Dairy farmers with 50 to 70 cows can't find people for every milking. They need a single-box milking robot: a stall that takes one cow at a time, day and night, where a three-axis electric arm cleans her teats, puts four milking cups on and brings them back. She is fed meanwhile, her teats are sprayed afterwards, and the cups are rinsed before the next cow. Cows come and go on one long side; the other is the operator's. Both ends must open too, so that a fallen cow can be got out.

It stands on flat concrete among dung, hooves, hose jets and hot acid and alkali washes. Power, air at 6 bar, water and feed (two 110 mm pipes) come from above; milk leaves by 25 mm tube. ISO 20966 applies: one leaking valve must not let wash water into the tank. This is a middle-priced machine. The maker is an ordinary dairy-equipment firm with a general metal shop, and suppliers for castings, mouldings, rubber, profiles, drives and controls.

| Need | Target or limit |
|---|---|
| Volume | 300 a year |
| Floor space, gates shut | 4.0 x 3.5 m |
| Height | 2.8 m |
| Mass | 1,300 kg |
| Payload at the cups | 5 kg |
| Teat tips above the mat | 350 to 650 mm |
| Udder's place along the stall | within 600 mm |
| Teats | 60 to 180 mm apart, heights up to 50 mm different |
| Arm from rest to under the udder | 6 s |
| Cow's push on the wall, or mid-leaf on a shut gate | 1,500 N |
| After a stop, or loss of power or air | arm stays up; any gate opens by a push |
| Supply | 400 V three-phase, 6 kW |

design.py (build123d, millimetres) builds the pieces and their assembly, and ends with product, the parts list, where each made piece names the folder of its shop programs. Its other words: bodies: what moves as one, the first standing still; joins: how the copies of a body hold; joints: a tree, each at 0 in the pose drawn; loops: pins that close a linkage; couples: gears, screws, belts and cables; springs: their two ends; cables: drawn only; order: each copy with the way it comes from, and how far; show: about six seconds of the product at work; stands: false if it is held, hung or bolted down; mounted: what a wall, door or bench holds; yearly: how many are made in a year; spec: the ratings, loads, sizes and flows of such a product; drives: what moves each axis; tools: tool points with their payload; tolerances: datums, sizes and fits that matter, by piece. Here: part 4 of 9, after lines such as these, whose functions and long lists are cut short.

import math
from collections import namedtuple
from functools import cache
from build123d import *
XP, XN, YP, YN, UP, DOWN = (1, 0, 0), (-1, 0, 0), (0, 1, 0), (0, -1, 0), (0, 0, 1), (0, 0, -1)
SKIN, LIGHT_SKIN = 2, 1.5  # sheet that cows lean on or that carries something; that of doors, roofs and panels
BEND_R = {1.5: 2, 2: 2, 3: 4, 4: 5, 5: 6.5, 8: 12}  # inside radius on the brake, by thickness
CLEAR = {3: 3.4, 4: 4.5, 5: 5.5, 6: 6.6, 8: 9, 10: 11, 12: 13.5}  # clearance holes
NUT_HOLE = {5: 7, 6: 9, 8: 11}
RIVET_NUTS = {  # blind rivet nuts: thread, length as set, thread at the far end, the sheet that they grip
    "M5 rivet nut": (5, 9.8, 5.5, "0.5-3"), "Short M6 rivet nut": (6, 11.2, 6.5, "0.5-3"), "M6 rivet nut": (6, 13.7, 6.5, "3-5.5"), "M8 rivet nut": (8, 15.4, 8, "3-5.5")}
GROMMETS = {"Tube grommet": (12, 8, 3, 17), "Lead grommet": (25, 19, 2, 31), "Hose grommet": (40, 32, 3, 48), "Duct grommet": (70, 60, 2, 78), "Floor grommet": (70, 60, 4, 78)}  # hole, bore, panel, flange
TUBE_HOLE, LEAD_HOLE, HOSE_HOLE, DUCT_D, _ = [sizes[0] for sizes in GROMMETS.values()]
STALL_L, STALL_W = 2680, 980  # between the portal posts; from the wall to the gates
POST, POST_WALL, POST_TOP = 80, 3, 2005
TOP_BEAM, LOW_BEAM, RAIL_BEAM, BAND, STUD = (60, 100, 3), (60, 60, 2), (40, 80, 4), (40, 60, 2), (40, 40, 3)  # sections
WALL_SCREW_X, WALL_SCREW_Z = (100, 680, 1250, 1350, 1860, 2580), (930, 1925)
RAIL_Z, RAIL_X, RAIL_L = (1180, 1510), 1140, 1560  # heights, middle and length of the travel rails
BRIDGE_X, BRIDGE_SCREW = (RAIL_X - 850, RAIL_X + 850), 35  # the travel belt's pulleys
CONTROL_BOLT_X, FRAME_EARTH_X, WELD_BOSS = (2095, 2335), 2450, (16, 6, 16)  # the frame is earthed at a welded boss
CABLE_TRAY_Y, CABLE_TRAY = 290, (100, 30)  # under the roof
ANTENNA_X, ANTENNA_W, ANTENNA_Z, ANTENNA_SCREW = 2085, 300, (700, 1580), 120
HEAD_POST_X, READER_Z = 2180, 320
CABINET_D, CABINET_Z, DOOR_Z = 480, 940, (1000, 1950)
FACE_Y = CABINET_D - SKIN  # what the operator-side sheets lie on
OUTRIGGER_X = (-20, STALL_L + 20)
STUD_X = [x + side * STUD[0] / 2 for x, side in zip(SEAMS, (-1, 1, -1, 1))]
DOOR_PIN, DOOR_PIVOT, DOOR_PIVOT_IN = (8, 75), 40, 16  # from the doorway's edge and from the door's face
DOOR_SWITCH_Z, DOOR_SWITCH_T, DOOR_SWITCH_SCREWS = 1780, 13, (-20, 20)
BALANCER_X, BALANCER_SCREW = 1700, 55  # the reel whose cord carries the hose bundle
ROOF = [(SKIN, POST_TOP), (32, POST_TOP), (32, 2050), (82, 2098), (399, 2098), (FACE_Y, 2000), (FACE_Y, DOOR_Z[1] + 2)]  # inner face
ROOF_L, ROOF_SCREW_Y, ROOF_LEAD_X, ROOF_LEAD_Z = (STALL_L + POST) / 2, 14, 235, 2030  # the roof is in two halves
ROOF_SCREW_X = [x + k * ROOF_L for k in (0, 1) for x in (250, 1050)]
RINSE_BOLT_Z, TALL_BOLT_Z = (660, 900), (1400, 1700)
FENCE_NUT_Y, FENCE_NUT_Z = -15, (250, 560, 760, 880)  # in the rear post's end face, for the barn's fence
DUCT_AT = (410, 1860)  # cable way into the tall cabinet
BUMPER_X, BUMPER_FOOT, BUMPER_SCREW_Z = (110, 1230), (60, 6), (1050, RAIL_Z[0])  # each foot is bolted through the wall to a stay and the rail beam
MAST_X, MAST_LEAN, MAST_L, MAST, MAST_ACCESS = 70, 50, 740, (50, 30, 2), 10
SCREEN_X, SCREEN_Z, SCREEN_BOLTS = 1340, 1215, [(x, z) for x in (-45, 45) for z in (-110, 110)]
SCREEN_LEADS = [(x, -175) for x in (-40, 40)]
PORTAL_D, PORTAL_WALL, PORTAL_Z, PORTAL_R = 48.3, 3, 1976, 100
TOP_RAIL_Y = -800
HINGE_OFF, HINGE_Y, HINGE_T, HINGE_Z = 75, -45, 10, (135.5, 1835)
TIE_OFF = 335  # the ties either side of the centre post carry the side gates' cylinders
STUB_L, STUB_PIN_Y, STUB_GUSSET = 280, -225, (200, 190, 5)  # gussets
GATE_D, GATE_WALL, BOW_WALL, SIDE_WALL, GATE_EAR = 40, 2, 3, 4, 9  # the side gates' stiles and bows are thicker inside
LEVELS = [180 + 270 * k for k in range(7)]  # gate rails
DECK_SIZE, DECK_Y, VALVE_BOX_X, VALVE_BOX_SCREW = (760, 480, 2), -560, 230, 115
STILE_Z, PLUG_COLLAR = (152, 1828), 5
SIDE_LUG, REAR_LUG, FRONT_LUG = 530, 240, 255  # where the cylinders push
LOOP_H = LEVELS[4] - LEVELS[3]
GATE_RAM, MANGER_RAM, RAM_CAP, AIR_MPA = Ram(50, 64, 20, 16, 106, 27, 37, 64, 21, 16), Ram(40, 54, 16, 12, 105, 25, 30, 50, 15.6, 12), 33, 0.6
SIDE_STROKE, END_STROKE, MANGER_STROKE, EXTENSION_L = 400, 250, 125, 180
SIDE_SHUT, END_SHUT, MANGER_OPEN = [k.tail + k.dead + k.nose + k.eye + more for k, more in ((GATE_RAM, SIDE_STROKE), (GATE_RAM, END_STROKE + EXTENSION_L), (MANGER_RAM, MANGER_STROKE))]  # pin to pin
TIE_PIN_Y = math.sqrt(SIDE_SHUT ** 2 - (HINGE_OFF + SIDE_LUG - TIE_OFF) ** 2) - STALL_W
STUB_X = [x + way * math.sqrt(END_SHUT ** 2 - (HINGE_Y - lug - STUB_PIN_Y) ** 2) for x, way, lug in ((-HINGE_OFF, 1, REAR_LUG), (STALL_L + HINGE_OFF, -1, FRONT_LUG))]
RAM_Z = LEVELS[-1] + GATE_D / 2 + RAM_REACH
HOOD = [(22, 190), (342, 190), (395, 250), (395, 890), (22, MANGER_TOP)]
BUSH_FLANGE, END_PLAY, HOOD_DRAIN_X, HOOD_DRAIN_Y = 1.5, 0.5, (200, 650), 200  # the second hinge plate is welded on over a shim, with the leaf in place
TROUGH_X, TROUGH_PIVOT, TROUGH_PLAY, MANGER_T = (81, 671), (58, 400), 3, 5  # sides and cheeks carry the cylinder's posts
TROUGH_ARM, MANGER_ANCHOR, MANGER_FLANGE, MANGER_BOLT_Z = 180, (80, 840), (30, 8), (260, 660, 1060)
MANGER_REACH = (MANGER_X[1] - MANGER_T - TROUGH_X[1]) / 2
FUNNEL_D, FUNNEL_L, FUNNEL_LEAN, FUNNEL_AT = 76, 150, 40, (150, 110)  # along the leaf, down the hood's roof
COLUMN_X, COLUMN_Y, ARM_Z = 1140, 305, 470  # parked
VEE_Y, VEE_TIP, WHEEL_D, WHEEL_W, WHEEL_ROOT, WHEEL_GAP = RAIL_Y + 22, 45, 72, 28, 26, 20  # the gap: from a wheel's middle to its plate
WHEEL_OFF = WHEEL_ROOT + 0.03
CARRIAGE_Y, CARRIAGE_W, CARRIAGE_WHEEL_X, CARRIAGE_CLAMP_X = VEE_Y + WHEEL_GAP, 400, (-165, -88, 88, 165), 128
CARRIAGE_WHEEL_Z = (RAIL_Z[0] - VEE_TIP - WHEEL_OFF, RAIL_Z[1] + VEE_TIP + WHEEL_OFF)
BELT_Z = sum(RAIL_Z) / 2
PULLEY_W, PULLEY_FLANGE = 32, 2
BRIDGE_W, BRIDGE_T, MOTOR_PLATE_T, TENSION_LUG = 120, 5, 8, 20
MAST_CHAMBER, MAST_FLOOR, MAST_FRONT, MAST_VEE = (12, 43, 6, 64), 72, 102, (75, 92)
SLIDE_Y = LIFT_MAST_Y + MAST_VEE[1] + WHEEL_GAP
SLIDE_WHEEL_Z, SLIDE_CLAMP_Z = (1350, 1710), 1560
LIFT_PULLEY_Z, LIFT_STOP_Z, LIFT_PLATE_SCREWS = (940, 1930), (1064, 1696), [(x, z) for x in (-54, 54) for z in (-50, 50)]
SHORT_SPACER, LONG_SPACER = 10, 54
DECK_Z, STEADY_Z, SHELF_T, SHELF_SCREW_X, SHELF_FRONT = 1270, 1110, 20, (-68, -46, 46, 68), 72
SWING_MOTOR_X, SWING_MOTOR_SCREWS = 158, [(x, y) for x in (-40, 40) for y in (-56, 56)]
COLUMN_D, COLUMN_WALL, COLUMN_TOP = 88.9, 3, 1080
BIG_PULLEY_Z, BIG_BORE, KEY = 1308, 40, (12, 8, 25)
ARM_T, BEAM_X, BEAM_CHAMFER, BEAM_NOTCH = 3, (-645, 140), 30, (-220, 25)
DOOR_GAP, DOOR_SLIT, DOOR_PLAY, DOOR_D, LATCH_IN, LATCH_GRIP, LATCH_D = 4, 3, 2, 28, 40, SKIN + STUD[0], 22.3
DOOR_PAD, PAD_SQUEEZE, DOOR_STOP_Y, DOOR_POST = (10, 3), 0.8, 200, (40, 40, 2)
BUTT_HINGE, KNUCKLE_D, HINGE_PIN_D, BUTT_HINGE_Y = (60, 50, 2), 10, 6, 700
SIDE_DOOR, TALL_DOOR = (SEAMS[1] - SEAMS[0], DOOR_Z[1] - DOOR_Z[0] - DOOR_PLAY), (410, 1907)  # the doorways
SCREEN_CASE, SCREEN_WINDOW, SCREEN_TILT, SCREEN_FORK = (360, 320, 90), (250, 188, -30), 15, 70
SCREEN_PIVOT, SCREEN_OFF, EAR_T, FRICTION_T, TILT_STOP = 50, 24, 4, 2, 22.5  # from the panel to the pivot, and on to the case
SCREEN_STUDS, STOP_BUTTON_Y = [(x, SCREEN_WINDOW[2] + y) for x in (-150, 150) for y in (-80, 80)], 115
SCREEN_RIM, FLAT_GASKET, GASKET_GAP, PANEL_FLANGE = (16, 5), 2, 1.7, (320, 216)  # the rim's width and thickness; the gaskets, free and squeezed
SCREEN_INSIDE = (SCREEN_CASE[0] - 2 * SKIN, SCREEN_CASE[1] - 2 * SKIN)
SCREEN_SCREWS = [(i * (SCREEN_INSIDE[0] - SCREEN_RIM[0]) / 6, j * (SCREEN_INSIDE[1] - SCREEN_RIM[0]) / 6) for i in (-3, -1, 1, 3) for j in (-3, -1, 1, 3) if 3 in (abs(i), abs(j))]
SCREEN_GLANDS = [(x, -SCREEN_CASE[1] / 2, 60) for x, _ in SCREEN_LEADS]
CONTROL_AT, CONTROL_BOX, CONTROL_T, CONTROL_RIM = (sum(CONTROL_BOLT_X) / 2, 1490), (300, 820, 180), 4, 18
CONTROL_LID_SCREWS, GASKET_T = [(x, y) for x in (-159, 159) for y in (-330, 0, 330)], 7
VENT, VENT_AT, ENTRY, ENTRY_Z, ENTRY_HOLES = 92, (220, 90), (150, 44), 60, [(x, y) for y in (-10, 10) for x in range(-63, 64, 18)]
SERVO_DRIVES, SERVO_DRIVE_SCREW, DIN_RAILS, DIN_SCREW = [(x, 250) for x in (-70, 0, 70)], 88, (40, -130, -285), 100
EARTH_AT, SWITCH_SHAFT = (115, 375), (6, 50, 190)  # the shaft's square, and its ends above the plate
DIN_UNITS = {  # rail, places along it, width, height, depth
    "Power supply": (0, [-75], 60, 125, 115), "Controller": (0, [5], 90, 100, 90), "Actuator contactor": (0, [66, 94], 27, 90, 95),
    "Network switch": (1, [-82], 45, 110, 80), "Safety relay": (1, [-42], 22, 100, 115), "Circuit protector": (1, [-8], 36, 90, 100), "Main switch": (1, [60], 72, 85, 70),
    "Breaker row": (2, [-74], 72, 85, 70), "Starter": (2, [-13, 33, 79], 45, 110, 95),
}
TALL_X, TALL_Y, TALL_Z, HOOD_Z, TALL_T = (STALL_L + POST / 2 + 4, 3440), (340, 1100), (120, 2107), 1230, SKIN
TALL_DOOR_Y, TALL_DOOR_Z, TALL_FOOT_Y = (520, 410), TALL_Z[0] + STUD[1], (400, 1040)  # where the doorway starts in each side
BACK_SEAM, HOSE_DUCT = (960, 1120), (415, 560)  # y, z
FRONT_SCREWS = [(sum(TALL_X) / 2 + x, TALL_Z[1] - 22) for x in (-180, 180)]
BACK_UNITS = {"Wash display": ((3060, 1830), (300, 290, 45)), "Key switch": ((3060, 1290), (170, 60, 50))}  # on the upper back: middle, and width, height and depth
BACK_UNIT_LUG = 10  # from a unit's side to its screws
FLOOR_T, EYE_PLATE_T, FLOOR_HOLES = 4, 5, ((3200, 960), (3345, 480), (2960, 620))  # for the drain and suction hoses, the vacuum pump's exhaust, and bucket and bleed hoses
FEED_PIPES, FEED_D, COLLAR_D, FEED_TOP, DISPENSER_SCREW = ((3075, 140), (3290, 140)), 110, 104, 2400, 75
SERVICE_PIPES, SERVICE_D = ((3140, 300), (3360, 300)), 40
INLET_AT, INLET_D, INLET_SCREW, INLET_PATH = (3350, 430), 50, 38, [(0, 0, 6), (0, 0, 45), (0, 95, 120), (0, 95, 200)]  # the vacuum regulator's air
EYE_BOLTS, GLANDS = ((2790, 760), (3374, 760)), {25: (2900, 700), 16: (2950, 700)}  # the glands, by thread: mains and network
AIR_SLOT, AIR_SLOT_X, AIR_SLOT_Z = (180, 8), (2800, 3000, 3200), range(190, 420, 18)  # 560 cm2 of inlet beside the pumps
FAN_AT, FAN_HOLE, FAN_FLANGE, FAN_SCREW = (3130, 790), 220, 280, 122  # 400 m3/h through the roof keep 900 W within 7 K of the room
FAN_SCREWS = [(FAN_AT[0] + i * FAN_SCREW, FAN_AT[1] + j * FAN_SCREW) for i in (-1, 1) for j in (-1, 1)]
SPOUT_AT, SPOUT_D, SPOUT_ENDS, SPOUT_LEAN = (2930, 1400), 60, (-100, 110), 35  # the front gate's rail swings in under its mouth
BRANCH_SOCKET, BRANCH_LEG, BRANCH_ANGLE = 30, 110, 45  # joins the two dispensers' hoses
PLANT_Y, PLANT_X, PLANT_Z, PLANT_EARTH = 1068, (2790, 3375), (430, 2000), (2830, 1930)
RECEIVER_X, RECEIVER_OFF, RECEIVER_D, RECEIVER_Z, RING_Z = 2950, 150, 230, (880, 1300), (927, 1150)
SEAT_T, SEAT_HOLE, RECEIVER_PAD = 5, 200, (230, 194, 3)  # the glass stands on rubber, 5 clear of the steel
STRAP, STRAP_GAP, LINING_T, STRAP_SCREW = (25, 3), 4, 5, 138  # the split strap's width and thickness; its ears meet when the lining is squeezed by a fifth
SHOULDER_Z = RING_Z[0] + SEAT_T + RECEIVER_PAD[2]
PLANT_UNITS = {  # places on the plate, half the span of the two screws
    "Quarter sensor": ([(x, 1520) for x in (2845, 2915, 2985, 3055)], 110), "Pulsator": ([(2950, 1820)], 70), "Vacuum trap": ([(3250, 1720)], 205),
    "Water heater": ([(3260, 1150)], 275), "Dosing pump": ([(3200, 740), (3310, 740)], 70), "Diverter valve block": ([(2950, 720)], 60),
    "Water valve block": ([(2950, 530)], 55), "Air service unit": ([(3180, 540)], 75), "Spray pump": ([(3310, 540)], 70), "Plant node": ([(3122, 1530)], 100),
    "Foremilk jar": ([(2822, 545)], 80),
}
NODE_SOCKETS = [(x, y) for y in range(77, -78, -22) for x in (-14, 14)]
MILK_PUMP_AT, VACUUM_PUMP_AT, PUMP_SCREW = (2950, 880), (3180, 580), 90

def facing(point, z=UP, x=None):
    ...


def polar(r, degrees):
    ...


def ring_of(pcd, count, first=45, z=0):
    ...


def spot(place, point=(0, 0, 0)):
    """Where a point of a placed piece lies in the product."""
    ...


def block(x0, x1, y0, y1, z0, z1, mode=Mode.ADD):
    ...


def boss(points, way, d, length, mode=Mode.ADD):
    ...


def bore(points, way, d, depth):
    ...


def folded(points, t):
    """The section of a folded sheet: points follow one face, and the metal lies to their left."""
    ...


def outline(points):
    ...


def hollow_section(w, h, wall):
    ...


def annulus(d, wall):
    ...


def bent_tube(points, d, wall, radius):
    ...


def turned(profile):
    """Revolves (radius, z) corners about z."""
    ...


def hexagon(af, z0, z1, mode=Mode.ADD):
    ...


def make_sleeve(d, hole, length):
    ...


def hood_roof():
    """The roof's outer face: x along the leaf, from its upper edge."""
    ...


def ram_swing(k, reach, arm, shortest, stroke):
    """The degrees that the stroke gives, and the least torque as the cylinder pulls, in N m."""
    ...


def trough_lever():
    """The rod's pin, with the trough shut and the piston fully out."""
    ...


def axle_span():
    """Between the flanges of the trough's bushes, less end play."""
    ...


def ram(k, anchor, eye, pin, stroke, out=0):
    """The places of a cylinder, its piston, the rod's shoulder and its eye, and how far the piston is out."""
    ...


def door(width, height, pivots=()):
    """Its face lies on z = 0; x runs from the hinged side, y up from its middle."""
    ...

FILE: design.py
def make_side_door():
    return door(*SIDE_DOOR, [(DOOR_PIVOT - SIDE_DOOR[0] / 2, DOOR_PIVOT_IN)])


def make_tall_door():
    return door(*TALL_DOOR)


def hinge_half(side, knuckles):
    """Lies on z = 0 with its pin along y; knuckles are where each begins and ends."""
    length, width, t = BUTT_HINGE
    block(side * (KNUCKLE_D + 1) / 2, side * width / 2, -length / 2, length / 2, 0, t)
    for y0, y1 in knuckles:
        block(0, side * width / 2, y0, y1, 0, t)
        boss([(0, y0, KNUCKLE_D / 2)], YP, KNUCKLE_D, y1 - y0)
    bore([(side * width / 3, y * length / 3, 0) for y in (-1, 1)], UP, CLEAR[5], t)  # plug-welded through these


def make_hinge_leaf():
    half = BUTT_HINGE[0] / 2
    with BuildPart() as part:
        hinge_half(-1, [(-half, -half / 2), (half / 2, half)])
        boss([(0, -half, KNUCKLE_D / 2)], YP, HINGE_PIN_D, 2 * half)
    return part.part


def make_hinge_flap():
    half = BUTT_HINGE[0] / 4 - 0.2
    with BuildPart() as part:
        hinge_half(1, [(-half, half)])
        bore([(0, -half, KNUCKLE_D / 2)], YP, HINGE_PIN_D + 0.1, 2 * half)
    return part.part


def make_door_pad():
    with BuildPart() as part:
        turned([(0, 0), (DOOR_PAD[0] / 2, 0), (DOOR_PAD[0] / 2 - 1, -DOOR_PAD[1]), (0, -DOOR_PAD[1])])
    return part.part


def make_door_bush():
    """Its flange fills the slit between door and frame."""
    with BuildPart() as part:
        turned([(4.1, 0.1), (9, 0.1), (9, DOOR_SLIT), (6, DOOR_SLIT), (6, 11), (5.5, 12), (4.1, 12)])
    return part.part


def make_door_stop():
    """Stands out from the doorway's edge, behind the door's flange."""
    with BuildPart() as part:
        block(0, 16, -20, 20, 0, 10)
    return part.part


def make_latch_housing():
    with BuildPart() as part:
        turned([(7.05, -4), (13, -4), (14, -3), (14, 0), (11, 0), (11, LATCH_GRIP - 0.1), (7.05, LATCH_GRIP - 0.1)])
    return part.part


def make_latch_insert():
    with BuildPart() as part:
        turned([(0, -6), (9, -6), (9, -4.1), (7, -4.1), (7, LATCH_GRIP), (0, LATCH_GRIP)])
        block(-4, 4, -4, 4, LATCH_GRIP, LATCH_GRIP + 4)
        with BuildSketch(Plane.XZ) as wing:
            Polygon((-9, -6), (9, -6), (13, -24), (-13, -24), align=None)
            fillet(wing.vertices().group_by(Axis.Y)[0], 6)
        extrude(amount=2.5, both=True)
    return part.part


def make_latch_cam():
    with BuildPart() as part:
        with BuildSketch(Plane.XY.offset(LATCH_GRIP)):
            SlotCenterPoint((22, 0), (44, 0), 20)
            Rectangle(8, 8, mode=Mode.SUBTRACT)
        extrude(amount=4)
    return part.part


# ---------------------------------------------------------------- touch screen

def screen_plane():
    """The back of the screen's case, from the middle of the panel's face."""
    return Plane(Vector(0, SCREEN_PIVOT, 0) + (0, *polar(SCREEN_OFF, SCREEN_TILT)), x_dir=XN, z_dir=(0, *polar(1, SCREEN_TILT)))


def make_screen_bracket():
    tip = SCREEN_PIVOT + 15
    with BuildPart() as part:
        extrude(folded([(-SCREEN_FORK, tip), (-SCREEN_FORK, 0), (SCREEN_FORK, 0), (SCREEN_FORK, tip)], ARM_T), amount=130, both=True)
        for side in (-1, 1):
            extrude(Plane.YZ * outline([(22, side * 130), (tip, side * 130), (tip, side * 16)]), amount=SCREEN_FORK, both=True, mode=Mode.SUBTRACT)
        bore([(x, 0, z) for x, z in SCREEN_BOLTS], YP, CLEAR[5], ARM_T)
        bore([(-SCREEN_FORK, SCREEN_PIVOT, 0)], XP, 6.1, 2 * SCREEN_FORK)
    return part.part


def make_screen_ear():
    """The origin lies on the pivot, and y points to the case."""
    with BuildPart() as part:
        with BuildSketch() as ear:
            Polygon((-40, SCREEN_OFF), (-14, -14), (14, -14), (40, SCREEN_OFF), align=None)
            fillet(ear.vertices().group_by(Axis.Y)[0], 10)
            Circle(3.05, mode=Mode.SUBTRACT)
        extrude(amount=EAR_T)
    return part.part


def screen_frame(play, t, hole, band=None):
    """The outline that back, gasket and rim share; with a band it is open in the middle."""
    with BuildPart() as part:
        with BuildSketch():
            RectangleRounded(*[side - play for side in SCREEN_INSIDE], 1)
            if band:
                RectangleRounded(*[side - 2 * band for side in SCREEN_INSIDE], 3, mode=Mode.SUBTRACT)
        extrude(amount=t)
        bore([(x, y, 0) for x, y in SCREEN_SCREWS], UP, hole, t)
    return part.part


def make_screen_back():
    return screen_frame(1, ARM_T, CLEAR[5])


def make_screen_gasket():
    return screen_frame(1, FLAT_GASKET, CLEAR[5], SCREEN_RIM[0])


def make_screen_rim():
    return screen_frame(0, SCREEN_RIM[1], 5, SCREEN_RIM[0])


def make_screen_side():
    """Welded into the case all round."""
    with BuildPart() as part:
        with BuildSketch() as side:
            with Locations((0, (SCREEN_CASE[2] + SKIN) / 2)):
                Rectangle(SCREEN_INSIDE[1], SCREEN_CASE[2] - SKIN)
            fillet(side.vertices().group_by(Axis.Y)[0], BEND_R[SKIN])
        extrude(amount=SKIN / 2, both=True)
    return part.part


def make_panel_gasket():
    with BuildPart() as part:
        with BuildSketch():
            with Locations((0, SCREEN_WINDOW[2])):
                RectangleRounded(*PANEL_FLANGE, 2)
                RectangleRounded(*SCREEN_WINDOW[:2], 4, mode=Mode.SUBTRACT)
        extrude(amount=FLAT_GASKET)
        bore([(x, y, 0) for x, y in SCREEN_STUDS], UP, CLEAR[4], FLAT_GASKET)
    return part.part


def make_screen_case():
    """Face, top and bottom; it lies on its face."""
    wide, high, deep = SCREEN_CASE
    with BuildPart() as part:
        extrude(Plane.YZ * folded([(-high / 2, deep), (-high / 2, 0), (high / 2, 0), (high / 2, deep)], SKIN), amount=wide / 2, both=True)
        with BuildSketch():
            with Locations((0, SCREEN_WINDOW[2])):
                RectangleRounded(*SCREEN_WINDOW[:2], 4)
        extrude(amount=SKIN, mode=Mode.SUBTRACT)
        bore([(0, STOP_BUTTON_Y, 0)], UP, LATCH_D, SKIN)
        bore([(x, y, 0) for x, y in SCREEN_STUDS], UP, 4, SKIN)
        bore(SCREEN_GLANDS, YP, 16.3, SKIN)
    return part.part


def make_touch_panel():
    (w, h, y), (wide, high), z = SCREEN_WINDOW, PANEL_FLANGE, SKIN + GASKET_GAP
    with BuildPart() as part:
        block(-w / 2 + 2, w / 2 - 2, y - h / 2 + 2, y + h / 2 - 2, 0.5, z)
        block(-wide / 2, wide / 2, y - high / 2, y + high / 2, z, z + 3)
        block(-138, 138, y - 104, y + 104, z + 3, 42)
        bore([(x, y, z) for x, y in SCREEN_STUDS], UP, CLEAR[4], 3)
    return part.part


def make_stop_button_body():
    with BuildPart() as part:
        turned([(0, -47), (11, -47), (11, 0), (30, 0), (30, 1), (14.75, 1), (14.75, 11), (8.05, 11), (8.05, -10), (0, -10)])
    return part.part

def make_stop_button_head():
    with BuildPart() as part:
        turned([(0, -5), (8, -5), (8, 20), (18, 22), (20, 26), (20, 33), (14, 38), (0, 39)])
    return part.part


# ---------------------------------------------------------------- control box: z out from the plate's face, y up

def make_control_plate():
    w, h, _ = CONTROL_BOX
    with BuildPart() as part:
        block(-w / 2 - 3, w / 2 + 3, -h / 2 - 3, h / 2 + 3, -CONTROL_T, 0)
        bore([(CONTROL_AT[0] - x, z - CONTROL_AT[1], 0) for x in CONTROL_BOLT_X for z in RAIL_Z], DOWN, CLEAR[8], CONTROL_T)
        bore([(x, y + side * SERVO_DRIVE_SCREW, 0) for x, y in SERVO_DRIVES for side in (-1, 1)] + [(side * DIN_SCREW, y, 0) for y in DIN_RAILS for side in (-1, 1)], DOWN, 4, CONTROL_T)
        bore([(*EARTH_AT, 0)], DOWN, NUT_HOLE[6], CONTROL_T)
    return part.part


def make_control_wall():
    """One side with its vent, and one end with its cable entry."""
    w, h, depth = CONTROL_BOX
    with BuildPart() as part:
        extrude(folded([(-w / 2, h / 2 - SKIN), (-w / 2, -h / 2), (w / 2, -h / 2)], SKIN), amount=depth, dir=UP)
        block(-w / 2, SKIN - w / 2, -VENT_AT[0] - VENT / 2, VENT / 2 - VENT_AT[0], VENT_AT[1] - VENT / 2, VENT_AT[1] + VENT / 2, Mode.SUBTRACT)
        block(-ENTRY[0] / 2, ENTRY[0] / 2, -h / 2, SKIN - h / 2, ENTRY_Z - ENTRY[1] / 2, ENTRY_Z + ENTRY[1] / 2, Mode.SUBTRACT)
    return part.part


def control_sheet(t, outside, inside=None, holes=()):
    """Outside and inside: how far its edges stand beyond the walls."""
    w, h, _ = CONTROL_BOX
    with BuildPart() as part:
        with BuildSketch():
            RectangleRounded(w + 2 * outside, h + 2 * outside, 6)
            if inside:
                RectangleRounded(w + 2 * inside, h + 2 * inside, 6, mode=Mode.SUBTRACT)
        extrude(amount=t)
        if holes:
            bore([(x, y, 0) for x, y in holes], UP, CLEAR[5], t)
    return part.part


def make_control_rim():
    return control_sheet(ARM_T, CONTROL_RIM, -CONTROL_RIM, CONTROL_LID_SCREWS)


def main_switch_at():
    rail, (x,), *_ = DIN_UNITS["Main switch"]
    return x, DIN_RAILS[rail], 0


def make_control_lid():
    with BuildPart() as part:
        add(control_sheet(SKIN, CONTROL_RIM, holes=CONTROL_LID_SCREWS))
        bore([main_switch_at()], UP, LATCH_D, SKIN)
    return part.part


def make_switch_shaft():
    square, low, high = SWITCH_SHAFT
    with BuildPart() as part:
        boss([(0, 0, low)], UP, 10, DIN_UNITS["Main switch"][4] - low)
        boss([(0, 0, low)], UP, 14, 3)  # the collar by which the switch keeps it
        block(-square / 2, square / 2, -square / 2, square / 2, low, high)
    return part.part


def make_handle_plate():
    """The lid's outer face lies on z = 0."""
    with BuildPart() as part:
        block(-24, 24, -24, 24, 0, 6)
        boss([(0, 0, 0)], DOWN, 22, 12)
        bore([(0, 0, 6)], DOWN, 14.1, 18)
    return part.part


def make_switch_handle():
    half = SWITCH_SHAFT[0] / 2 + 0.3
    with BuildPart() as part:
        turned([(0, -15), (9, -15), (9, -12.1), (7, -12.1), (7, 6.1), (19, 6.1), (19, 12), (0, 12)])
        block(-6, 6, -19, 19, 12, 30)
        block(-half, half, -half, half, -15, 4, Mode.SUBTRACT)
    return part.part


def make_lid_gasket():
    """Drawn unsqueezed: the lid seats on the rim's nuts, which leave it two thirds of its thickness."""
    return control_sheet(GASKET_T, 2, 2 - CONTROL_RIM)


def make_vent(depth):
    """Louvres and filter mat; it snaps into its cut-out, and the wall's outer face lies on z = 0."""
    half = VENT / 2 - 0.1
    with BuildPart() as part:
        block(-half - 9, half + 9, -half - 9, half + 9, 0, 6)
        block(-half, half, -half, half, -depth, 0)
        block(-half - 0.7, half + 0.7, -10, 10, -SKIN - 3, -SKIN)
        bore([(0, 0, 0)], DOWN, VENT - 8, depth)
        for y in range(-36, 37, 9):
            block(-40, 40, y - 2, y + 2, 0, 6, Mode.SUBTRACT)
    return part.part


def make_entry_plate():
    """Each lead is pushed through a membrane, which seals and grips it."""
    w, h = ENTRY[0] / 2, ENTRY[1] / 2
    with BuildPart() as part:
        block(-w - 5, w + 5, -h - 5, h + 5, 0, 4)
        block(-w, w, -h, h, -SKIN, 0)
        block(-w - 1, w + 1, -h - 1, h + 1, -SKIN - 2, -SKIN)
        bore([(x, y, 4) for x, y in ENTRY_HOLES], DOWN, 14, SKIN + 6)
    return part.part


def make_servo_drive():
    with BuildPart() as part:
        block(-30, 30, -SERVO_DRIVE_SCREW - 8, SERVO_DRIVE_SCREW + 8, 0, 4)
        block(-30, 30, -78, 78, 4, 150)
        for x in (-24, -16, -8):
            block(x - 2, x + 2, -78, 78, 12, 150, Mode.SUBTRACT)  # fins
        block(4, 24, -68, 68, 150, 164)  # plugs
        bore([(0, side * SERVO_DRIVE_SCREW, 0) for side in (-1, 1)], UP, CLEAR[4], 4)
    return part.part


def make_earth_lug():
    with BuildPart() as part:
        boss([(0, 0, 0)], UP, 12, 1)
        block(-2.5, 2.5, -22, 0, 0, 1)
        boss([(0, -12, 3.4)], YN, 6, 10)
        bore([(0, 0, 0)], UP, 6.4, 1)
    return part.part


def make_din_rail():
    """EN 60715, 35 x 7.5"""
    half = [(13.5, 0), (13.5, 6.5), (17.5, 6.5), (17.5, 7.5), (12.5, 7.5), (12.5, 1)]
    with BuildPart() as part:
        extrude(Plane.YZ * outline(half + [(-y, z) for y, z in half[::-1]]), amount=DIN_SCREW + 10, both=True)
        bore([(side * DIN_SCREW, 0, 0) for side in (-1, 1)], UP, CLEAR[4], 1)
    return part.part


def make_din_unit(name):
    """Its foot hooks round the lips of the rail."""
    w, h, depth = DIN_UNITS[name][2:]
    with BuildPart() as part:
        block(-w / 2, w / 2, -h / 2, h / 2, 4, depth - 18)
        block(-w / 2, w / 2, -h / 2 + 18, h / 2 - 18, depth - 18, depth)
        block(-w, w, -17.5, 17.5, 6.5, 7.5, Mode.SUBTRACT)
        block(-w, w, -16.9, 16.9, 0, 6.5, Mode.SUBTRACT)
        if name == "Main switch":
            bore([(0, 0, SWITCH_SHAFT[1] - 0.1)], UP, 10.1, depth)
            bore([(0, 0, SWITCH_SHAFT[1] - 0.1)], UP, 14.1, 3.2)
    return part.part


# ---------------------------------------------------------------- tall cabinet

def tall_side(door_y, back, holes=()):
    with BuildPart() as part:
        extrude(Plane.YZ * outline([(TALL_Y[0], TALL_Z[0]), (back, TALL_Z[0]), (back, TALL_Z[1]), (0, TALL_Z[1]), (0, HOOD_Z), (TALL_Y[0], HOOD_Z)]), amount=SKIN, dir=XP)
        block(0, SKIN, door_y, door_y + TALL_DOOR[0], TALL_DOOR_Z, TALL_DOOR_Z + TALL_DOOR[1], Mode.SUBTRACT)
        for y, z, d in holes:
            bore([(0, y, z)], XP, d, SKIN)
    return part.part


def make_inner_tall_side():
    return tall_side(TALL_DOOR_Y[0], BACK_SEAM[0] - 2, [(*DUCT_AT, DUCT_D), (*HOSE_DUCT, DUCT_D), *[(POST / 2, z, CLEAR[8]) for z in TALL_BOLT_Z]])


def make_outer_tall_side():
    return tall_side(TALL_DOOR_Y[1], TALL_Y[1])


def make_tall_front():
    with BuildPart() as part:
        extrude(Plane.YZ.offset(TALL_X[0] + SKIN) * folded([(TALL_Y[0] + SKIN, TALL_Z[0]), (TALL_Y[0] + SKIN, HOOD_Z + SKIN), (SKIN, HOOD_Z + SKIN), (SKIN, TALL_Z[1])], LIGHT_SKIN), amount=TALL_X[1] - TALL_X[0] - 2 * SKIN, dir=XP)
        with BuildSketch(Plane.XZ):
            with Locations(SPOUT_AT):
                Ellipse(SPOUT_D / 2 + 0.3, (SPOUT_D / 2 + 0.3) / math.sin(math.radians(SPOUT_LEAN)) + LIGHT_SKIN / 2 / math.tan(math.radians(SPOUT_LEAN)))
            with Locations(*FRONT_SCREWS):
                Circle(NUT_HOLE[5] / 2)
        extrude(amount=-SKIN, mode=Mode.SUBTRACT)
    return part.part


def tall_back(z0, z1, slots=(), holes=()):
    """Wraps the corner, as far as the inner door's post."""
    x, y, (long, wide) = TALL_X[0] + SKIN, TALL_Y[1] - SKIN, AIR_SLOT
    with BuildPart() as part:
        extrude(Plane.XY.offset(z0) * folded([(x, BACK_SEAM[0] + 2), (x, y), (TALL_X[1] - SKIN, y)], LIGHT_SKIN), amount=z1 - z0, dir=UP)
        for left, z in slots:
            block(left, left + long, y, TALL_Y[1], z, z + wide, Mode.SUBTRACT)
        for at, z, d in holes:
            bore([(at, y, z)], YP, d, LIGHT_SKIN)
    return part.part


def make_lower_back():
    return tall_back(TALL_Z[0], BACK_SEAM[1] - 2, [(x, z) for x in AIR_SLOT_X for z in AIR_SLOT_Z])


def make_upper_back():
    leads = [(x, z, TUBE_HOLE) for (x, z), _ in BACK_UNITS.values()]
    return tall_back(BACK_SEAM[1] + 2, TALL_Z[1], holes=leads + [(x, z, NUT_HOLE[5]) for x, z in back_unit_screws()])


def back_unit_screws():
    return [(x + side * (size[0] / 2 + BACK_UNIT_LUG), z) for (x, z), size in BACK_UNITS.values() for side in (-1, 1)]


def back_unit(name):
    """A box between two lugs; its lead leaves through the sealed back."""
    wide, high, deep = BACK_UNITS[name][1]
    with BuildSketch() as box:
        RectangleRounded(wide, high, 8)
    extrude(box.sketch, amount=deep)
    block(-wide / 2 - 2 * BACK_UNIT_LUG, wide / 2 + 2 * BACK_UNIT_LUG, -15, 15, 0, 3)
    bore([(side * (wide / 2 + BACK_UNIT_LUG), 0, 0) for side in (-1, 1)], UP, CLEAR[5], 3)
    return wide, high, deep


def make_wash_display():
    with BuildPart() as part:
        wide, high, deep = back_unit("Wash display")
        block(-wide / 2 + 18, wide / 2 - 18, -high / 2 + 18, high / 2 - 18, deep - 3, deep, Mode.SUBTRACT)
        boss([(x, high / 2 + 3, deep - 8) for x in (-110, 70)], XP, 12, 40)  # the cover's hinges
    return part.part


def make_key_switch():
    with BuildPart() as part:
        _, _, deep = back_unit("Key switch")
        boss([(0, 0, deep)], UP, 28, 8)
        block(-1.5, 1.5, -12, 12, deep + 8, deep + 30)  # key
    return part.part


def make_tall_roof():
    with BuildPart() as part:
        block(*TALL_X, 0, TALL_Y[1], 0, TALL_T)
        bore([(x, y, 0) for x, y in FEED_PIPES], UP, FEED_D - 14, TALL_T)
        bore([(x, y + side * DISPENSER_SCREW, 0) for x, y in FEED_PIPES for side in (-1, 1)], UP, CLEAR[6], TALL_T)
        bore([(x, y, 0) for x, y in SERVICE_PIPES], UP, SERVICE_D + 0.4, TALL_T)
        bore([(*INLET_AT, 0)], UP, INLET_D - 6, TALL_T)
        bore([(INLET_AT[0] + side * INLET_SCREW, INLET_AT[1], 0) for side in (-1, 1)], UP, NUT_HOLE[6], TALL_T)
        bore([(x, y, 0) for x, y in EYE_BOLTS], UP, CLEAR[12], TALL_T)
        bore([(*FAN_AT, 0)], UP, FAN_HOLE, TALL_T)
        bore([(x, y, 0) for x, y in FAN_SCREWS], UP, NUT_HOLE[6], TALL_T)
        for d, (x, y) in GLANDS.items():
            bore([(x, y, 0)], UP, d + 0.3, TALL_T)
    return part.part


def rail_x():
    return TALL_X[0] + SKIN + STUD[0] / 2, TALL_X[1] - SKIN - STUD[0] / 2


def make_door_rail():
    """The holes take the feet in the lower pair, and drain the upper."""
    with BuildPart() as part:
        extrude(Plane.XZ.offset(-TALL_Y[0] - SKIN) * hollow_section(*STUD), amount=TALL_Y[1] - TALL_Y[0] - 3 * SKIN, dir=YP)
        bore([(0, y, -STUD[1] / 2) for y in TALL_FOOT_Y], UP, CLEAR[12], STUD[2])
    return part.part


def make_door_post():
    with BuildPart() as part:
        extrude(hollow_section(*DOOR_POST), amount=TALL_DOOR[1])
    return part.part


def make_tall_floor():
    with BuildPart() as part:
        block(rail_x()[0] + STUD[0] / 2, rail_x()[1] - STUD[0] / 2, TALL_Y[0] + SKIN, TALL_Y[1] - SKIN, 0, FLOOR_T)
        bore([(x + side * PUMP_SCREW, y, 0) for x, y in (MILK_PUMP_AT, VACUUM_PUMP_AT) for side in (-1, 1)], UP, NUT_HOLE[8], FLOOR_T)
        bore([(x, y, 0) for x, y in FLOOR_HOLES], UP, DUCT_D, FLOOR_T)
    return part.part


def make_levelling_foot():
    with BuildPart() as part:
        turned([(0, 0), (40, 0), (40, 6), (14, 20), (6, 24), (6, TALL_Z[0] + 25), (0, TALL_Z[0] + 25)])
    return part.part


def make_eye_bolt():
    """DIN 580, M12"""
    with BuildPart() as part:
        turned([(0, -20), (6, -20), (6, 0), (15, 0), (15, 4), (10, 10), (0, 10)])
        with Locations(facing((0, 0, 26), XP)):
            Torus(21, 6)
    return part.part


def make_eye_plate():
    """Takes the eye bolt's pull to the rail beside it."""
    half = EYE_BOLTS[0][0] - rail_x()[0] - STUD[0] / 2
    with BuildPart() as part:
        block(-half, half, -50, 50, 0, EYE_PLATE_T)
        bore([(0, 0, 0)], UP, CLEAR[12], EYE_PLATE_T)
    return part.part


def make_cable_gland(d, cable):
    with BuildPart() as part:
        turned([(0, -11), (d / 2, -11), (d / 2, 20), (d / 2 - 2, 24), (0, 24)])
        hexagon(d + 4, 0, 5)
        hexagon(d + 4, 9, 19)
        bore([(0, 0, -11)], UP, cable, 35)
    return part.part


def make_feed_collar():
    with BuildPart() as part:
        extrude(annulus(COLLAR_D, SKIN), amount=60)
    return part.part


def make_feed_pipe():
    high = FEED_TOP - TALL_Z[1] - TALL_T
    with BuildPart() as part:
        turned([(COLLAR_D / 2, 0), (FEED_D / 2, 0), (FEED_D / 2, high - 130), (60, high - 120), (60, high), (FEED_D / 2, high), (FEED_D / 2, high - 120), (COLLAR_D / 2, high - 130)])
    return part.part


def make_service_pipe():
    with BuildPart() as part:
        extrude(annulus(SERVICE_D, GATE_WALL), amount=FEED_TOP - TALL_Z[1] + 60)
    return part.part


def make_air_inlet():
    top = INLET_PATH[-1]
    with BuildPart() as part:
        extrude(annulus(2 * INLET_SCREW + 16, INLET_SCREW + 11 - INLET_D / 2), amount=INLET_PATH[0][2])
        bent_tube(INLET_PATH, INLET_D, 3, 45)
        boss([top], UP, 120, 22)
        boss([top], UP, 84, 44)
        boss([top], UP, 12, 110)
        bore([(side * INLET_SCREW, 0, 0) for side in (-1, 1)], UP, CLEAR[6], INLET_PATH[0][2])
    return part.part


def make_roof_fan():
    """Draws through a guard below, and blows out under its cowl."""
    r = FAN_HOLE / 2 - 2
    with BuildPart() as part:
        with BuildSketch():
            RectangleRounded(FAN_FLANGE, FAN_FLANGE, 12)
            with GridLocations(2 * FAN_SCREW, 2 * FAN_SCREW, 2, 2):
                Circle(CLEAR[6] / 2, mode=Mode.SUBTRACT)
        extrude(amount=3)
        turned([(0, -65), (r, -65), (r, 8), (r - 12, 8), (r - 12, 38), (r + 24, 34), (r + 24, 38), (r, 46), (0, 48)])
    return part.part


def make_feed_spout():
    """Passes through the cabinet's front, which it meets at z = 0."""
    with BuildPart() as part:
        extrude(Plane.XY.offset(SPOUT_ENDS[0]) * annulus(SPOUT_D, SKIN), amount=SPOUT_ENDS[1] - SPOUT_ENDS[0])
    return part.part


def branch_ways():
    across, along = polar(1, 90 - BRANCH_ANGLE)
    return UP, (across, 0, along)


def make_feed_branch():
    """The spout's end lies on z = 0."""
    with BuildPart() as part:
        boss([(0, 0, -BRANCH_SOCKET)], UP, SPOUT_D + 6, BRANCH_SOCKET + 5)
        boss([(0, 0, 4 - BRANCH_SOCKET)], UP, SPOUT_D + 8, 12)  # hose clip
        boss([(-SPOUT_D / 2 - 7, -12, 10 - BRANCH_SOCKET)], YP, 10, 24)
        for way in branch_ways():
            boss([(0, 0, 5)], way, SPOUT_D - 4, BRANCH_LEG)
        for way in branch_ways():
            bore([(0, 0, 5)], way, SPOUT_D - 10, BRANCH_LEG)
        bore([(0, 0, 0)], DOWN, SPOUT_D, BRANCH_SOCKET)
        bore([(0, 0, 0)], UP, SPOUT_D - 10, 5)
    return part.part


def make_feed_dispenser():
    """Hangs from the roof; its auger lies along y, with the motor at the back."""
    with BuildPart() as part:
        block(-70, 70, -90, 90, -15, 0)
        turned([(0, -15), (62, -15), (62, -150), (40, -260), (0, -260)])
        boss([(0, -90, -270)], YP, 80, 200)
        boss([(0, 110, -270)], YP, 62, 120)
        boss([(0, -55, -280)], DOWN, 52, 70)
        bore([(0, 0, 0)], DOWN, FEED_D - 14, 140)
        bore([(0, side * DISPENSER_SCREW, 0) for side in (-1, 1)], DOWN, 6, 15)
    return part.part


def plant_nuts():
    return [(x, z + side * half) for places, half in PLANT_UNITS.values() for x, z in places for side in (-1, 1)] + [PLANT_EARTH]


def make_plant_plate():
    (x0, x1), back = PLANT_X, TALL_Y[1] - SKIN
    with BuildPart() as part:
        extrude(Plane.XY.offset(PLANT_Z[0]) * folded([(x0, back), (x0, PLANT_Y), (x1, PLANT_Y), (x1, back)], ARM_T), amount=PLANT_Z[1] - PLANT_Z[0], dir=UP)
        bore([(x, PLANT_Y, z) for x, z in plant_nuts()], YP, NUT_HOLE[6], ARM_T)
    return part.part


def make_receiver_seat():
    with BuildPart() as part:
        with BuildSketch():
            Circle(RECEIVER_D / 2 + 18)
            with Locations((0, RECEIVER_OFF / 2)):
                Rectangle(140, RECEIVER_OFF)
            Circle(SEAT_HOLE / 2, mode=Mode.SUBTRACT)
        extrude(amount=SEAT_T)
    return part.part


def make_receiver_pad():
    return make_sleeve(*RECEIVER_PAD)


def make_receiver_saddle():
    """Carries the strap's back half; it is welded with a dummy jar in the seat."""
    with BuildPart() as part:
        with BuildSketch():
            with Locations((0, RECEIVER_OFF - 35)):
                Rectangle(160, 70)
            Circle(RECEIVER_D / 2 + STRAP_GAP + STRAP[1], mode=Mode.SUBTRACT)
        extrude(amount=SEAT_T)
    return part.part


def make_strap_half():
    (wide, t), r = STRAP, RECEIVER_D / 2 + STRAP_GAP
    with BuildPart() as part:
        boss([(0, 0, 0)], UP, 2 * (r + t), wide)
        block(-STRAP_SCREW - 12, STRAP_SCREW + 12, 0, t, 0, wide)
        bore([(0, 0, 0)], UP, 2 * r, wide)
        split(bisect_by=Plane.XZ, keep=Keep.BOTTOM)
        bore([(side * STRAP_SCREW, 0, wide / 2) for side in (-1, 1)], YP, CLEAR[6], t)
    return part.part


def make_strap_lining():
    """Drawn at its free thickness, a little into the glass."""
    with BuildPart() as part:
        extrude(annulus(RECEIVER_D + 2 * STRAP_GAP, LINING_T), amount=STRAP[0])
        split(bisect_by=Plane.XZ.offset(-1), keep=Keep.BOTTOM)
    return part.part


def make_receiver():
    """Stands on its shoulder; the four quarters' milk comes in at the top, the pump draws from the bottom."""
    r, low, high, seat = RECEIVER_D / 2, RECEIVER_Z[0] - SHOULDER_Z, RECEIVER_Z[1] - SHOULDER_Z, RECEIVER_D / 2 - 20.3
    inlets = [(x, 0, high - 10) for x in (-75, -38, 38, 75)]
    with BuildPart() as part:
        turned([(10, low - 30), (14, low - 30), (14, low), (seat, -14), (seat, 0), (r - 6, 0), (r, 8), (r, high - 20), (r - 20, high), (19, high), (19, high + 35), (15, high + 35),
                (15, high - 5), (r - 22, high - 5), (r - 5, high - 22), (r - 5, 10), (seat - 5, 4), (seat - 5, -11), (10, low + 4)])
        boss([(x, y, high) for x, y, _ in inlets], UP, 16, 30)
        bore(inlets, UP, 11, 40)
        boss([(0, 55, high - 30)], UP, 14, 60)
        with Locations((0, 55, high - 40)):
            Sphere(14)  # spray ball
        bore([(0, 55, high - 40)], UP, 9, 70)
    return part.part


def plant_foot(name, w):
    half = PLANT_UNITS[name][1]
    block(-w / 2, w / 2, -half - 10, half + 10, 0, 5)
    bore([(0, side * half, 0) for side in (-1, 1)], UP, CLEAR[6], 5)


def make_quarter_sensor():
    with BuildPart() as part:
        plant_foot("Quarter sensor", 30)
        block(-28, 28, -65, 65, 5, 80)
        boss([(0, -95, 55)], YP, 14, 190)
        bore([(0, -95, 55)], YP, 11, 190)
    return part.part


def make_pulsator():
    with BuildPart() as part:
        plant_foot("Pulsator", 60)
        block(-110, 110, -50, 50, 5, 85)
        boss([(x, -50, 55) for x in (-75, -25, 25, 75)], YN, 8, 22)
    return part.part


def make_vacuum_trap():
    with BuildPart() as part:
        plant_foot("Vacuum trap", 60)
        block(-25, 25, -40, 40, 5, 30)
        boss([(0, -120, 100)], YP, 150, 240)
        boss([(0, 120, 100)], YP, 70, 70)  # regulator
        boss([(0, -120, 100)], YN, 38, 40)
        boss([(-60, 80, 100)], XN, 38, 55)
    return part.part


def make_water_heater():
    with BuildPart() as part:
        plant_foot("Water heater", 80)
        boss([(0, -250, 133)], YP, 260, 500)
        boss([(x, -250, 130) for x in (-40, 40)], YN, 21, 15)
    return part.part


def make_dosing_pump():
    with BuildPart() as part:
        plant_foot("Dosing pump", 40)
        block(-45, 45, -55, 55, 5, 85)
        boss([(0, 0, 85)], UP, 72, 28)
    return part.part


def make_spray_pump():
    with BuildPart() as part:
        plant_foot("Spray pump", 40)
        block(-42, 42, -55, 55, 5, 25)
        boss([(0, 0, 25)], UP, 64, 60)
        boss([(0, 0, 85)], UP, 76, 28)
    return part.part


def make_diverter_valve_block():
    with BuildPart() as part:
        plant_foot("Diverter valve block", 50)
        block(-120, 120, -35, 35, 5, 75)
        boss([(x, 0, 75) for x in range(-96, 97, 48)], UP, 46, 70)  # bucket, drain, then block, bleed and block to the tank
        boss([(x, -35, 40) for x in (-96, -48, 48)], YN, 20, 20)
        boss([(-150, 0, 40)], XP, 25, 300)
        boss([(150, 0, 40)], XN, 50.5, 4)  # ISO 2852 clamp ferrule for 25 mm tube
        bore([(-150, 0, 40)], XP, 22.6, 300)
    return part.part


def make_water_valve_block():
    with BuildPart() as part:
        plant_foot("Water valve block", 50)
        block(-90, 90, -30, 30, 5, 50)
        boss([(x, 0, 50) for x in range(-72, 73, 36)], UP, 33, 45)  # coils: heater's feed, hot wash, cold rinse, receiver's spray ball, brush rinse
    return part.part


def make_air_service_unit():
    with BuildPart() as part:
        plant_foot("Air service unit", 30)
        block(-26, 26, -15, 25, 5, 60)
        boss([(0, -60, 35)], YP, 42, 120)  # bowl and knob
        boss([(0, 5, 60)], UP, 40, 22)  # gauge
        block(26, 66, -30, 40, 5, 60)  # dump valve: it vents all that lies behind it unless both its coils are on
        boss([(46, -30, 32)], YN, 20, 35)  # silencer
    return part.part


def make_foremilk_jar():
    """Its valve puts it under vacuum once the cups are off; vented again, it empties by its flap."""
    with BuildPart() as part:
        plant_foot("Foremilk jar", 30)
        block(-12, 12, -20, 20, 5, 20)
        boss([(0, -50, 45)], YP, 62, 100)
        boss([(0, 50, 45)], YP, 24, 12)  # vacuum valve
        boss([(0, -50, 45)], YN, 12, 16)  # drain
        boss([(x, 50, 45 + z) for x, z, _ in ring_of(42, 4)], YP, 10, 10)
    return part.part


def make_plant_node():
    with BuildPart() as part:
        plant_foot("Plant node", 30)
        block(-28, 28, -90, 90, 5, 35)
        boss([(x, y, 35) for x, y in NODE_SOCKETS], UP, 15, 10)
    return part.part


def make_pump(d, length, head, port):
    """A foot-mounted motor along y, with the pump on its -y end."""
    high = head / 2 + 12
    with BuildPart() as part:
        block(-PUMP_SCREW - 14, PUMP_SCREW + 14, -60, 60, 0, 8)
        block(-40, 40, -50, 50, 8, high)
        boss([(0, -length / 3, high)], YP, d, length)
        boss([(0, -length / 3, high)], YN, head, length / 3)
        boss([(0, -length / 2, high)], UP, port, head / 2 + 40)
        block(-40, 40, 0, 90, high, high + d / 2 + 40)  # terminal box
        bore([(side * PUMP_SCREW, 0, 0) for side in (-1, 1)], UP, CLEAR[8], 8)
    return part.part


SCREWS = {}  # name: standard, thread, length
INSERTS = {name: [] for name in (*RIVET_NUTS, *GROMMETS)}  # name: each one's host and place


def insert(name, host, points, out, place=Location()):
    """Rivet nuts or grommets in the host's holes at these points, put in from out."""
    INSERTS[name] += [(host, place * facing(p, out)) for p in points]

SCREWS.update({"Wall screw": ("ISO7380", 6, 16), "Roof screw": ("ISO7380", 6, 16), "Antenna screw": ("ISO7380", 6, 45), "Reader screw": ("ISO7380", 5, 16),
               "Camera screw": ("ISO4762", 5, 12), "Valve box screw": ("ISO7380", 6, 20), "Cable tray screw": ("ISO7380", 6, 16), "Manger bolt": ("ISO7380", 8, 12),
               "Bumper screw": ("ISO7380", 8, 25), "Door switch screw": ("ISO7380", 5, 25), "Balancer screw": ("ISO7380", 5, 16)})
CENTRE_X, TOP_PLATE_Z = STALL_L / 2, PORTAL_Z + PORTAL_D / 2
MAST_AT = Pos(MAST_X, SKIN, PORTAL_Z) * Rot(MAST_LEAN, 0, 0)
CAMERA_AT = MAST_AT * Pos(MAST[0] / 2, 0, MAST_L - 30) * Rot(-MAST_LEAN, 0, 0)
VALVE_BOX_AT = Pos(CENTRE_X + VALVE_BOX_X - 60, DECK_Y - 130, TOP_PLATE_Z + DECK_SIZE[2])
CABLE_TRAY_Z = DOOR_Z[1] + STUD[1]
for nut, beam, z in zip(("Short M6 rivet nut", "M6 rivet nut"), ("Low beam-1", "Top beam-1"), WALL_SCREW_Z):
    insert(nut, beam, [(x, SKIN, z) for x in WALL_SCREW_X], YN)
insert("M6 rivet nut", "Top beam-1", [(x, ROOF_SCREW_Y, POST_TOP) for x in ROOF_SCREW_X], UP)
insert("Short M6 rivet nut", "Top plate-1", [(side * VALVE_BOX_SCREW, 0, 0) for side in (-1, 1)], UP, VALVE_BOX_AT)
insert("M5 rivet nut", "Head post-1", [(HEAD_POST_X, SKIN, READER_Z + z) for z in (-62, 62)], YN)
insert("M5 rivet nut", "Screen panel-1", [(SCREEN_X + x, CABINET_D, SCREEN_Z + z) for x, z in SCREEN_BOLTS], YP)
insert("M8 rivet nut", "Frame post-1", [(0, POST, z) for z in RINSE_BOLT_Z], YP)
insert("M8 rivet nut", "Frame post-1", [(-POST / 2, POST / 2 + FENCE_NUT_Y, z) for z in FENCE_NUT_Z], XN)
insert("M8 rivet nut", "Frame post-2", [(STALL_L + POST / 2, POST / 2, z) for z in TALL_BOLT_Z], XP)
insert("Lead grommet", "Screen panel-1", [(SCREEN_X + x, CABINET_D, SCREEN_Z + z) for x, z in SCREEN_LEADS], YP)
insert("Duct grommet", "Front panel-1", [(STALL_L + POST / 2, *DUCT_AT)], XN)

for k, z in enumerate(RAIL_Z, 1):
    insert("M6 rivet nut", f"Rail beam-{k}", [(ANTENNA_X + side * ANTENNA_SCREW, SKIN, z) for side in (-1, 1)], YN)
    insert("M8 rivet nut", f"Rail beam-{k}", [(x, SKIN + RAIL_BEAM[0], z) for x in (*CONTROL_BOLT_X, *[x + side * BRIDGE_SCREW for x in BRIDGE_X for side in (-1, 1)])], YP)
STUDS_WITH_SWITCH = ("Stud-2", "Stud-3")
DOOR_SWITCHES_AT = [facing((x, FACE_Y - STUD[0], DOOR_SWITCH_Z), YN, way) for x, way in zip(STUD_X[1:3], (XN, XP))]
BALANCER_AT = facing((BALANCER_X, FACE_Y - BAND[0], CABINET_Z + BAND[1] / 2), YN, XP)
insert("M5 rivet nut", "Band-1", [(side * BALANCER_SCREW, 0, 0) for side in (-1, 1)], UP, BALANCER_AT)
insert("M8 rivet nut", "Rail beam-1", [(x, SKIN, BUMPER_SCREW_Z[1]) for x in BUMPER_X], YN)
for k, (x, stud, switch) in enumerate(zip(BUMPER_X, STUDS_WITH_SWITCH, DOOR_SWITCHES_AT), 1):
    insert("M8 rivet nut", f"Bumper stay-{k}", [(x, SKIN, BUMPER_SCREW_Z[0])], YN)
    insert("M5 rivet nut", stud, [(0, y, 0) for y in DOOR_SWITCH_SCREWS], UP, switch)
for k, x in enumerate(OUTRIGGER_X, 1):
    insert("M6 rivet nut", f"Outrigger-{2 * k}", [(x, CABLE_TRAY_Y, CABLE_TRAY_Z)], UP)
    insert("Lead grommet", f"Roof-{k}", [(ROOF_LEAD_X + (k - 1) * ROOF_L, ROOF[1][0] - LIGHT_SKIN, ROOF_LEAD_Z)], YN)

GATES = {  # place, hinge axis
    "exit gate": (Pos(CENTRE_X + HINGE_OFF, -STALL_W, 0), DOWN),
    "entry gate": (Pos(CENTRE_X - HINGE_OFF, -STALL_W, 0) * Rot(0, 0, 180), UP),
    "outer rear gate": (Pos(-HINGE_OFF, -STALL_W, 0) * Rot(0, 0, 90), UP),
    "inner rear gate": (Pos(-HINGE_OFF, HINGE_Y, 0) * Rot(0, 0, -90), DOWN),
    "front gate": (Pos(STALL_L + HINGE_OFF, HINGE_Y, 0) * Rot(0, 0, -90), UP),
}
GATE_AT = [place for place, _ in GATES.values()]
EXIT_AT, ENTRY_AT, FRONT_AT = GATE_AT[0], GATE_AT[1], GATE_AT[4]
LOOP_SIDES = [place * Pos(0, 0, LEVELS[3] + LOOP_H / 2) * Rot(flip, 0, 0) for place, flip in ((EXIT_AT, 0), (ENTRY_AT, 180))]
LUGS = (SIDE_LUG, SIDE_LUG, REAR_LUG, REAR_LUG, FRONT_LUG)
ANCHORS = [(CENTRE_X + TIE_OFF, TIE_PIN_Y), (CENTRE_X - TIE_OFF, TIE_PIN_Y), (STUB_X[0], TOP_RAIL_Y), (STUB_X[0], STUB_PIN_Y), (STUB_X[1], STUB_PIN_Y)]
MANGER_RAM_X = TROUGH_X[1] + MANGER_REACH
FUNNEL_PLACE = FRONT_AT * hood_roof().location * Pos(*FUNNEL_AT, -SKIN / 2) * Rot(0, -FUNNEL_LEAN, 0)
RAMS = [ram(GATE_RAM, (*anchor, RAM_Z), spot(place, (lug, 0, RAM_Z)), UP, SIDE_STROKE if lug == SIDE_LUG else END_STROKE) for anchor, place, lug in zip(ANCHORS, GATE_AT, LUGS)]
OPENING = {name: ram_swing(GATE_RAM, math.dist(anchor, spot(place)[:2]), lug, SIDE_SHUT if lug == SIDE_LUG else END_SHUT, r["stroke"])
           for name, anchor, place, lug, r in zip(GATES, ANCHORS, GATE_AT, LUGS, RAMS)}  # degrees, N m
OPENING["manger"] = ram_swing(MANGER_RAM, math.dist(MANGER_ANCHOR, TROUGH_PIVOT), TROUGH_ARM, MANGER_OPEN, MANGER_STROKE)
RAMS.append(ram(MANGER_RAM, spot(FRONT_AT, (MANGER_RAM_X, *MANGER_ANCHOR)), spot(FRONT_AT, (MANGER_RAM_X, *trough_lever())), YN, MANGER_STROKE, MANGER_STROKE))
BARRELS_AT = [r["body"] * Rot(0, 0, turn) for r, turn in zip(RAMS, (180, 0, 0, 0, 0, 180))]  # turned so that the ports are free
RAM_ENDS = (("body", 1), ("eye", -1))  # the side on which each end has its post
HINGE_ENDS = [place * facing((0, 0, z), way) for place in GATE_AT for z, way in ((STILE_Z[0] - PLUG_COLLAR, UP), (STILE_Z[1] + PLUG_COLLAR, DOWN))]
HINGE_ENDS += [FRONT_AT * facing((x, *TROUGH_PIVOT), way) for x, way in zip(axle_span(), (XP, XN))]
BUSH_PLAY = [0, END_PLAY] * len(GATES) + [TROUGH_PLAY / 2] * 2
insert("Lead grommet", "Manger hood-1", [(HOOD_DRAIN_X[1], HOOD_DRAIN_Y, HOOD[0][1])], DOWN, FRONT_AT)

SCREWS.update({"Rail bolt": ("ISO7380", 8, 60), "Bridge screw": ("ISO4017", 8, 25), "Stop screw": ("ISO4762", 6, 40), "Mast screw": ("ISO4762", 8, 30), "Clamp screw": ("ISO4762", 8, 30),
               "Shelf screw": ("ISO4762", 8, 30), "Lift motor screw": ("ISO4762", 8, 30), "Swing motor screw": ("ISO4762", 8, 75), "Gearbox screw": ("ISO7380", 5, 16),
               "Lift gearbox screw": ("ISO7380", 6, 16), "Pulley set screw": ("ISO4026", 5, 8), "Housing screw": ("ISO4762", 6, 25), "Spindle screw": ("ISO4762", 10, 25),
               "Junction screw": ("ISO7380", 6, 16), "Tension bolt": ("ISO4762", 8, 30), "Tension screw": ("ISO4026", 4, 16), "Keeper screw": ("ISO7380", 5, 14),
               "Rib screw": ("ISO4762", 6, 25)})
AXIS_AT, SPINDLE_AT = Pos(COLUMN_X, COLUMN_Y, 0), Pos(COLUMN_X, COLUMN_Y, COLUMN_TOP)
LIFT_BELT_Y, SWING_BELT_Z = SLIDE_Y - WHEEL_GAP, BIG_PULLEY_Z + PULLEY_W / 2
SWING_PLATE_Z = DECK_Z + SHELF_T + LONG_SPACER + MOTOR_PLATE_T
WHEELS_AT = [facing((COLUMN_X + x, VEE_Y, z), YP) for z in CARRIAGE_WHEEL_Z for x in CARRIAGE_WHEEL_X]
WHEELS_AT += [facing((COLUMN_X + side * (MAST_VEE[0] + WHEEL_OFF), LIFT_BELT_Y, z), YP) for side in (-1, 1) for z in SLIDE_WHEEL_Z]
BRIDGES_AT = [facing((x, CARRIAGE_Y + BRIDGE_T, BELT_Z), YP, XN) for x in BRIDGE_X]
GEARS_AT = [BRIDGES_AT[1], facing((COLUMN_X, SLIDE_Y + MOTOR_PLATE_T, LIFT_PULLEY_Z[1]), YP, XN), Pos(COLUMN_X + SWING_MOTOR_X, COLUMN_Y, SWING_PLATE_Z)]  # travel, lift, swing
PULLEYS_AT = [place * Pos(0, 0, -off) for place, off in zip(GEARS_AT, (BRIDGE_T + WHEEL_GAP, MOTOR_PLATE_T + WHEEL_GAP, SWING_PLATE_Z - SWING_BELT_Z))]
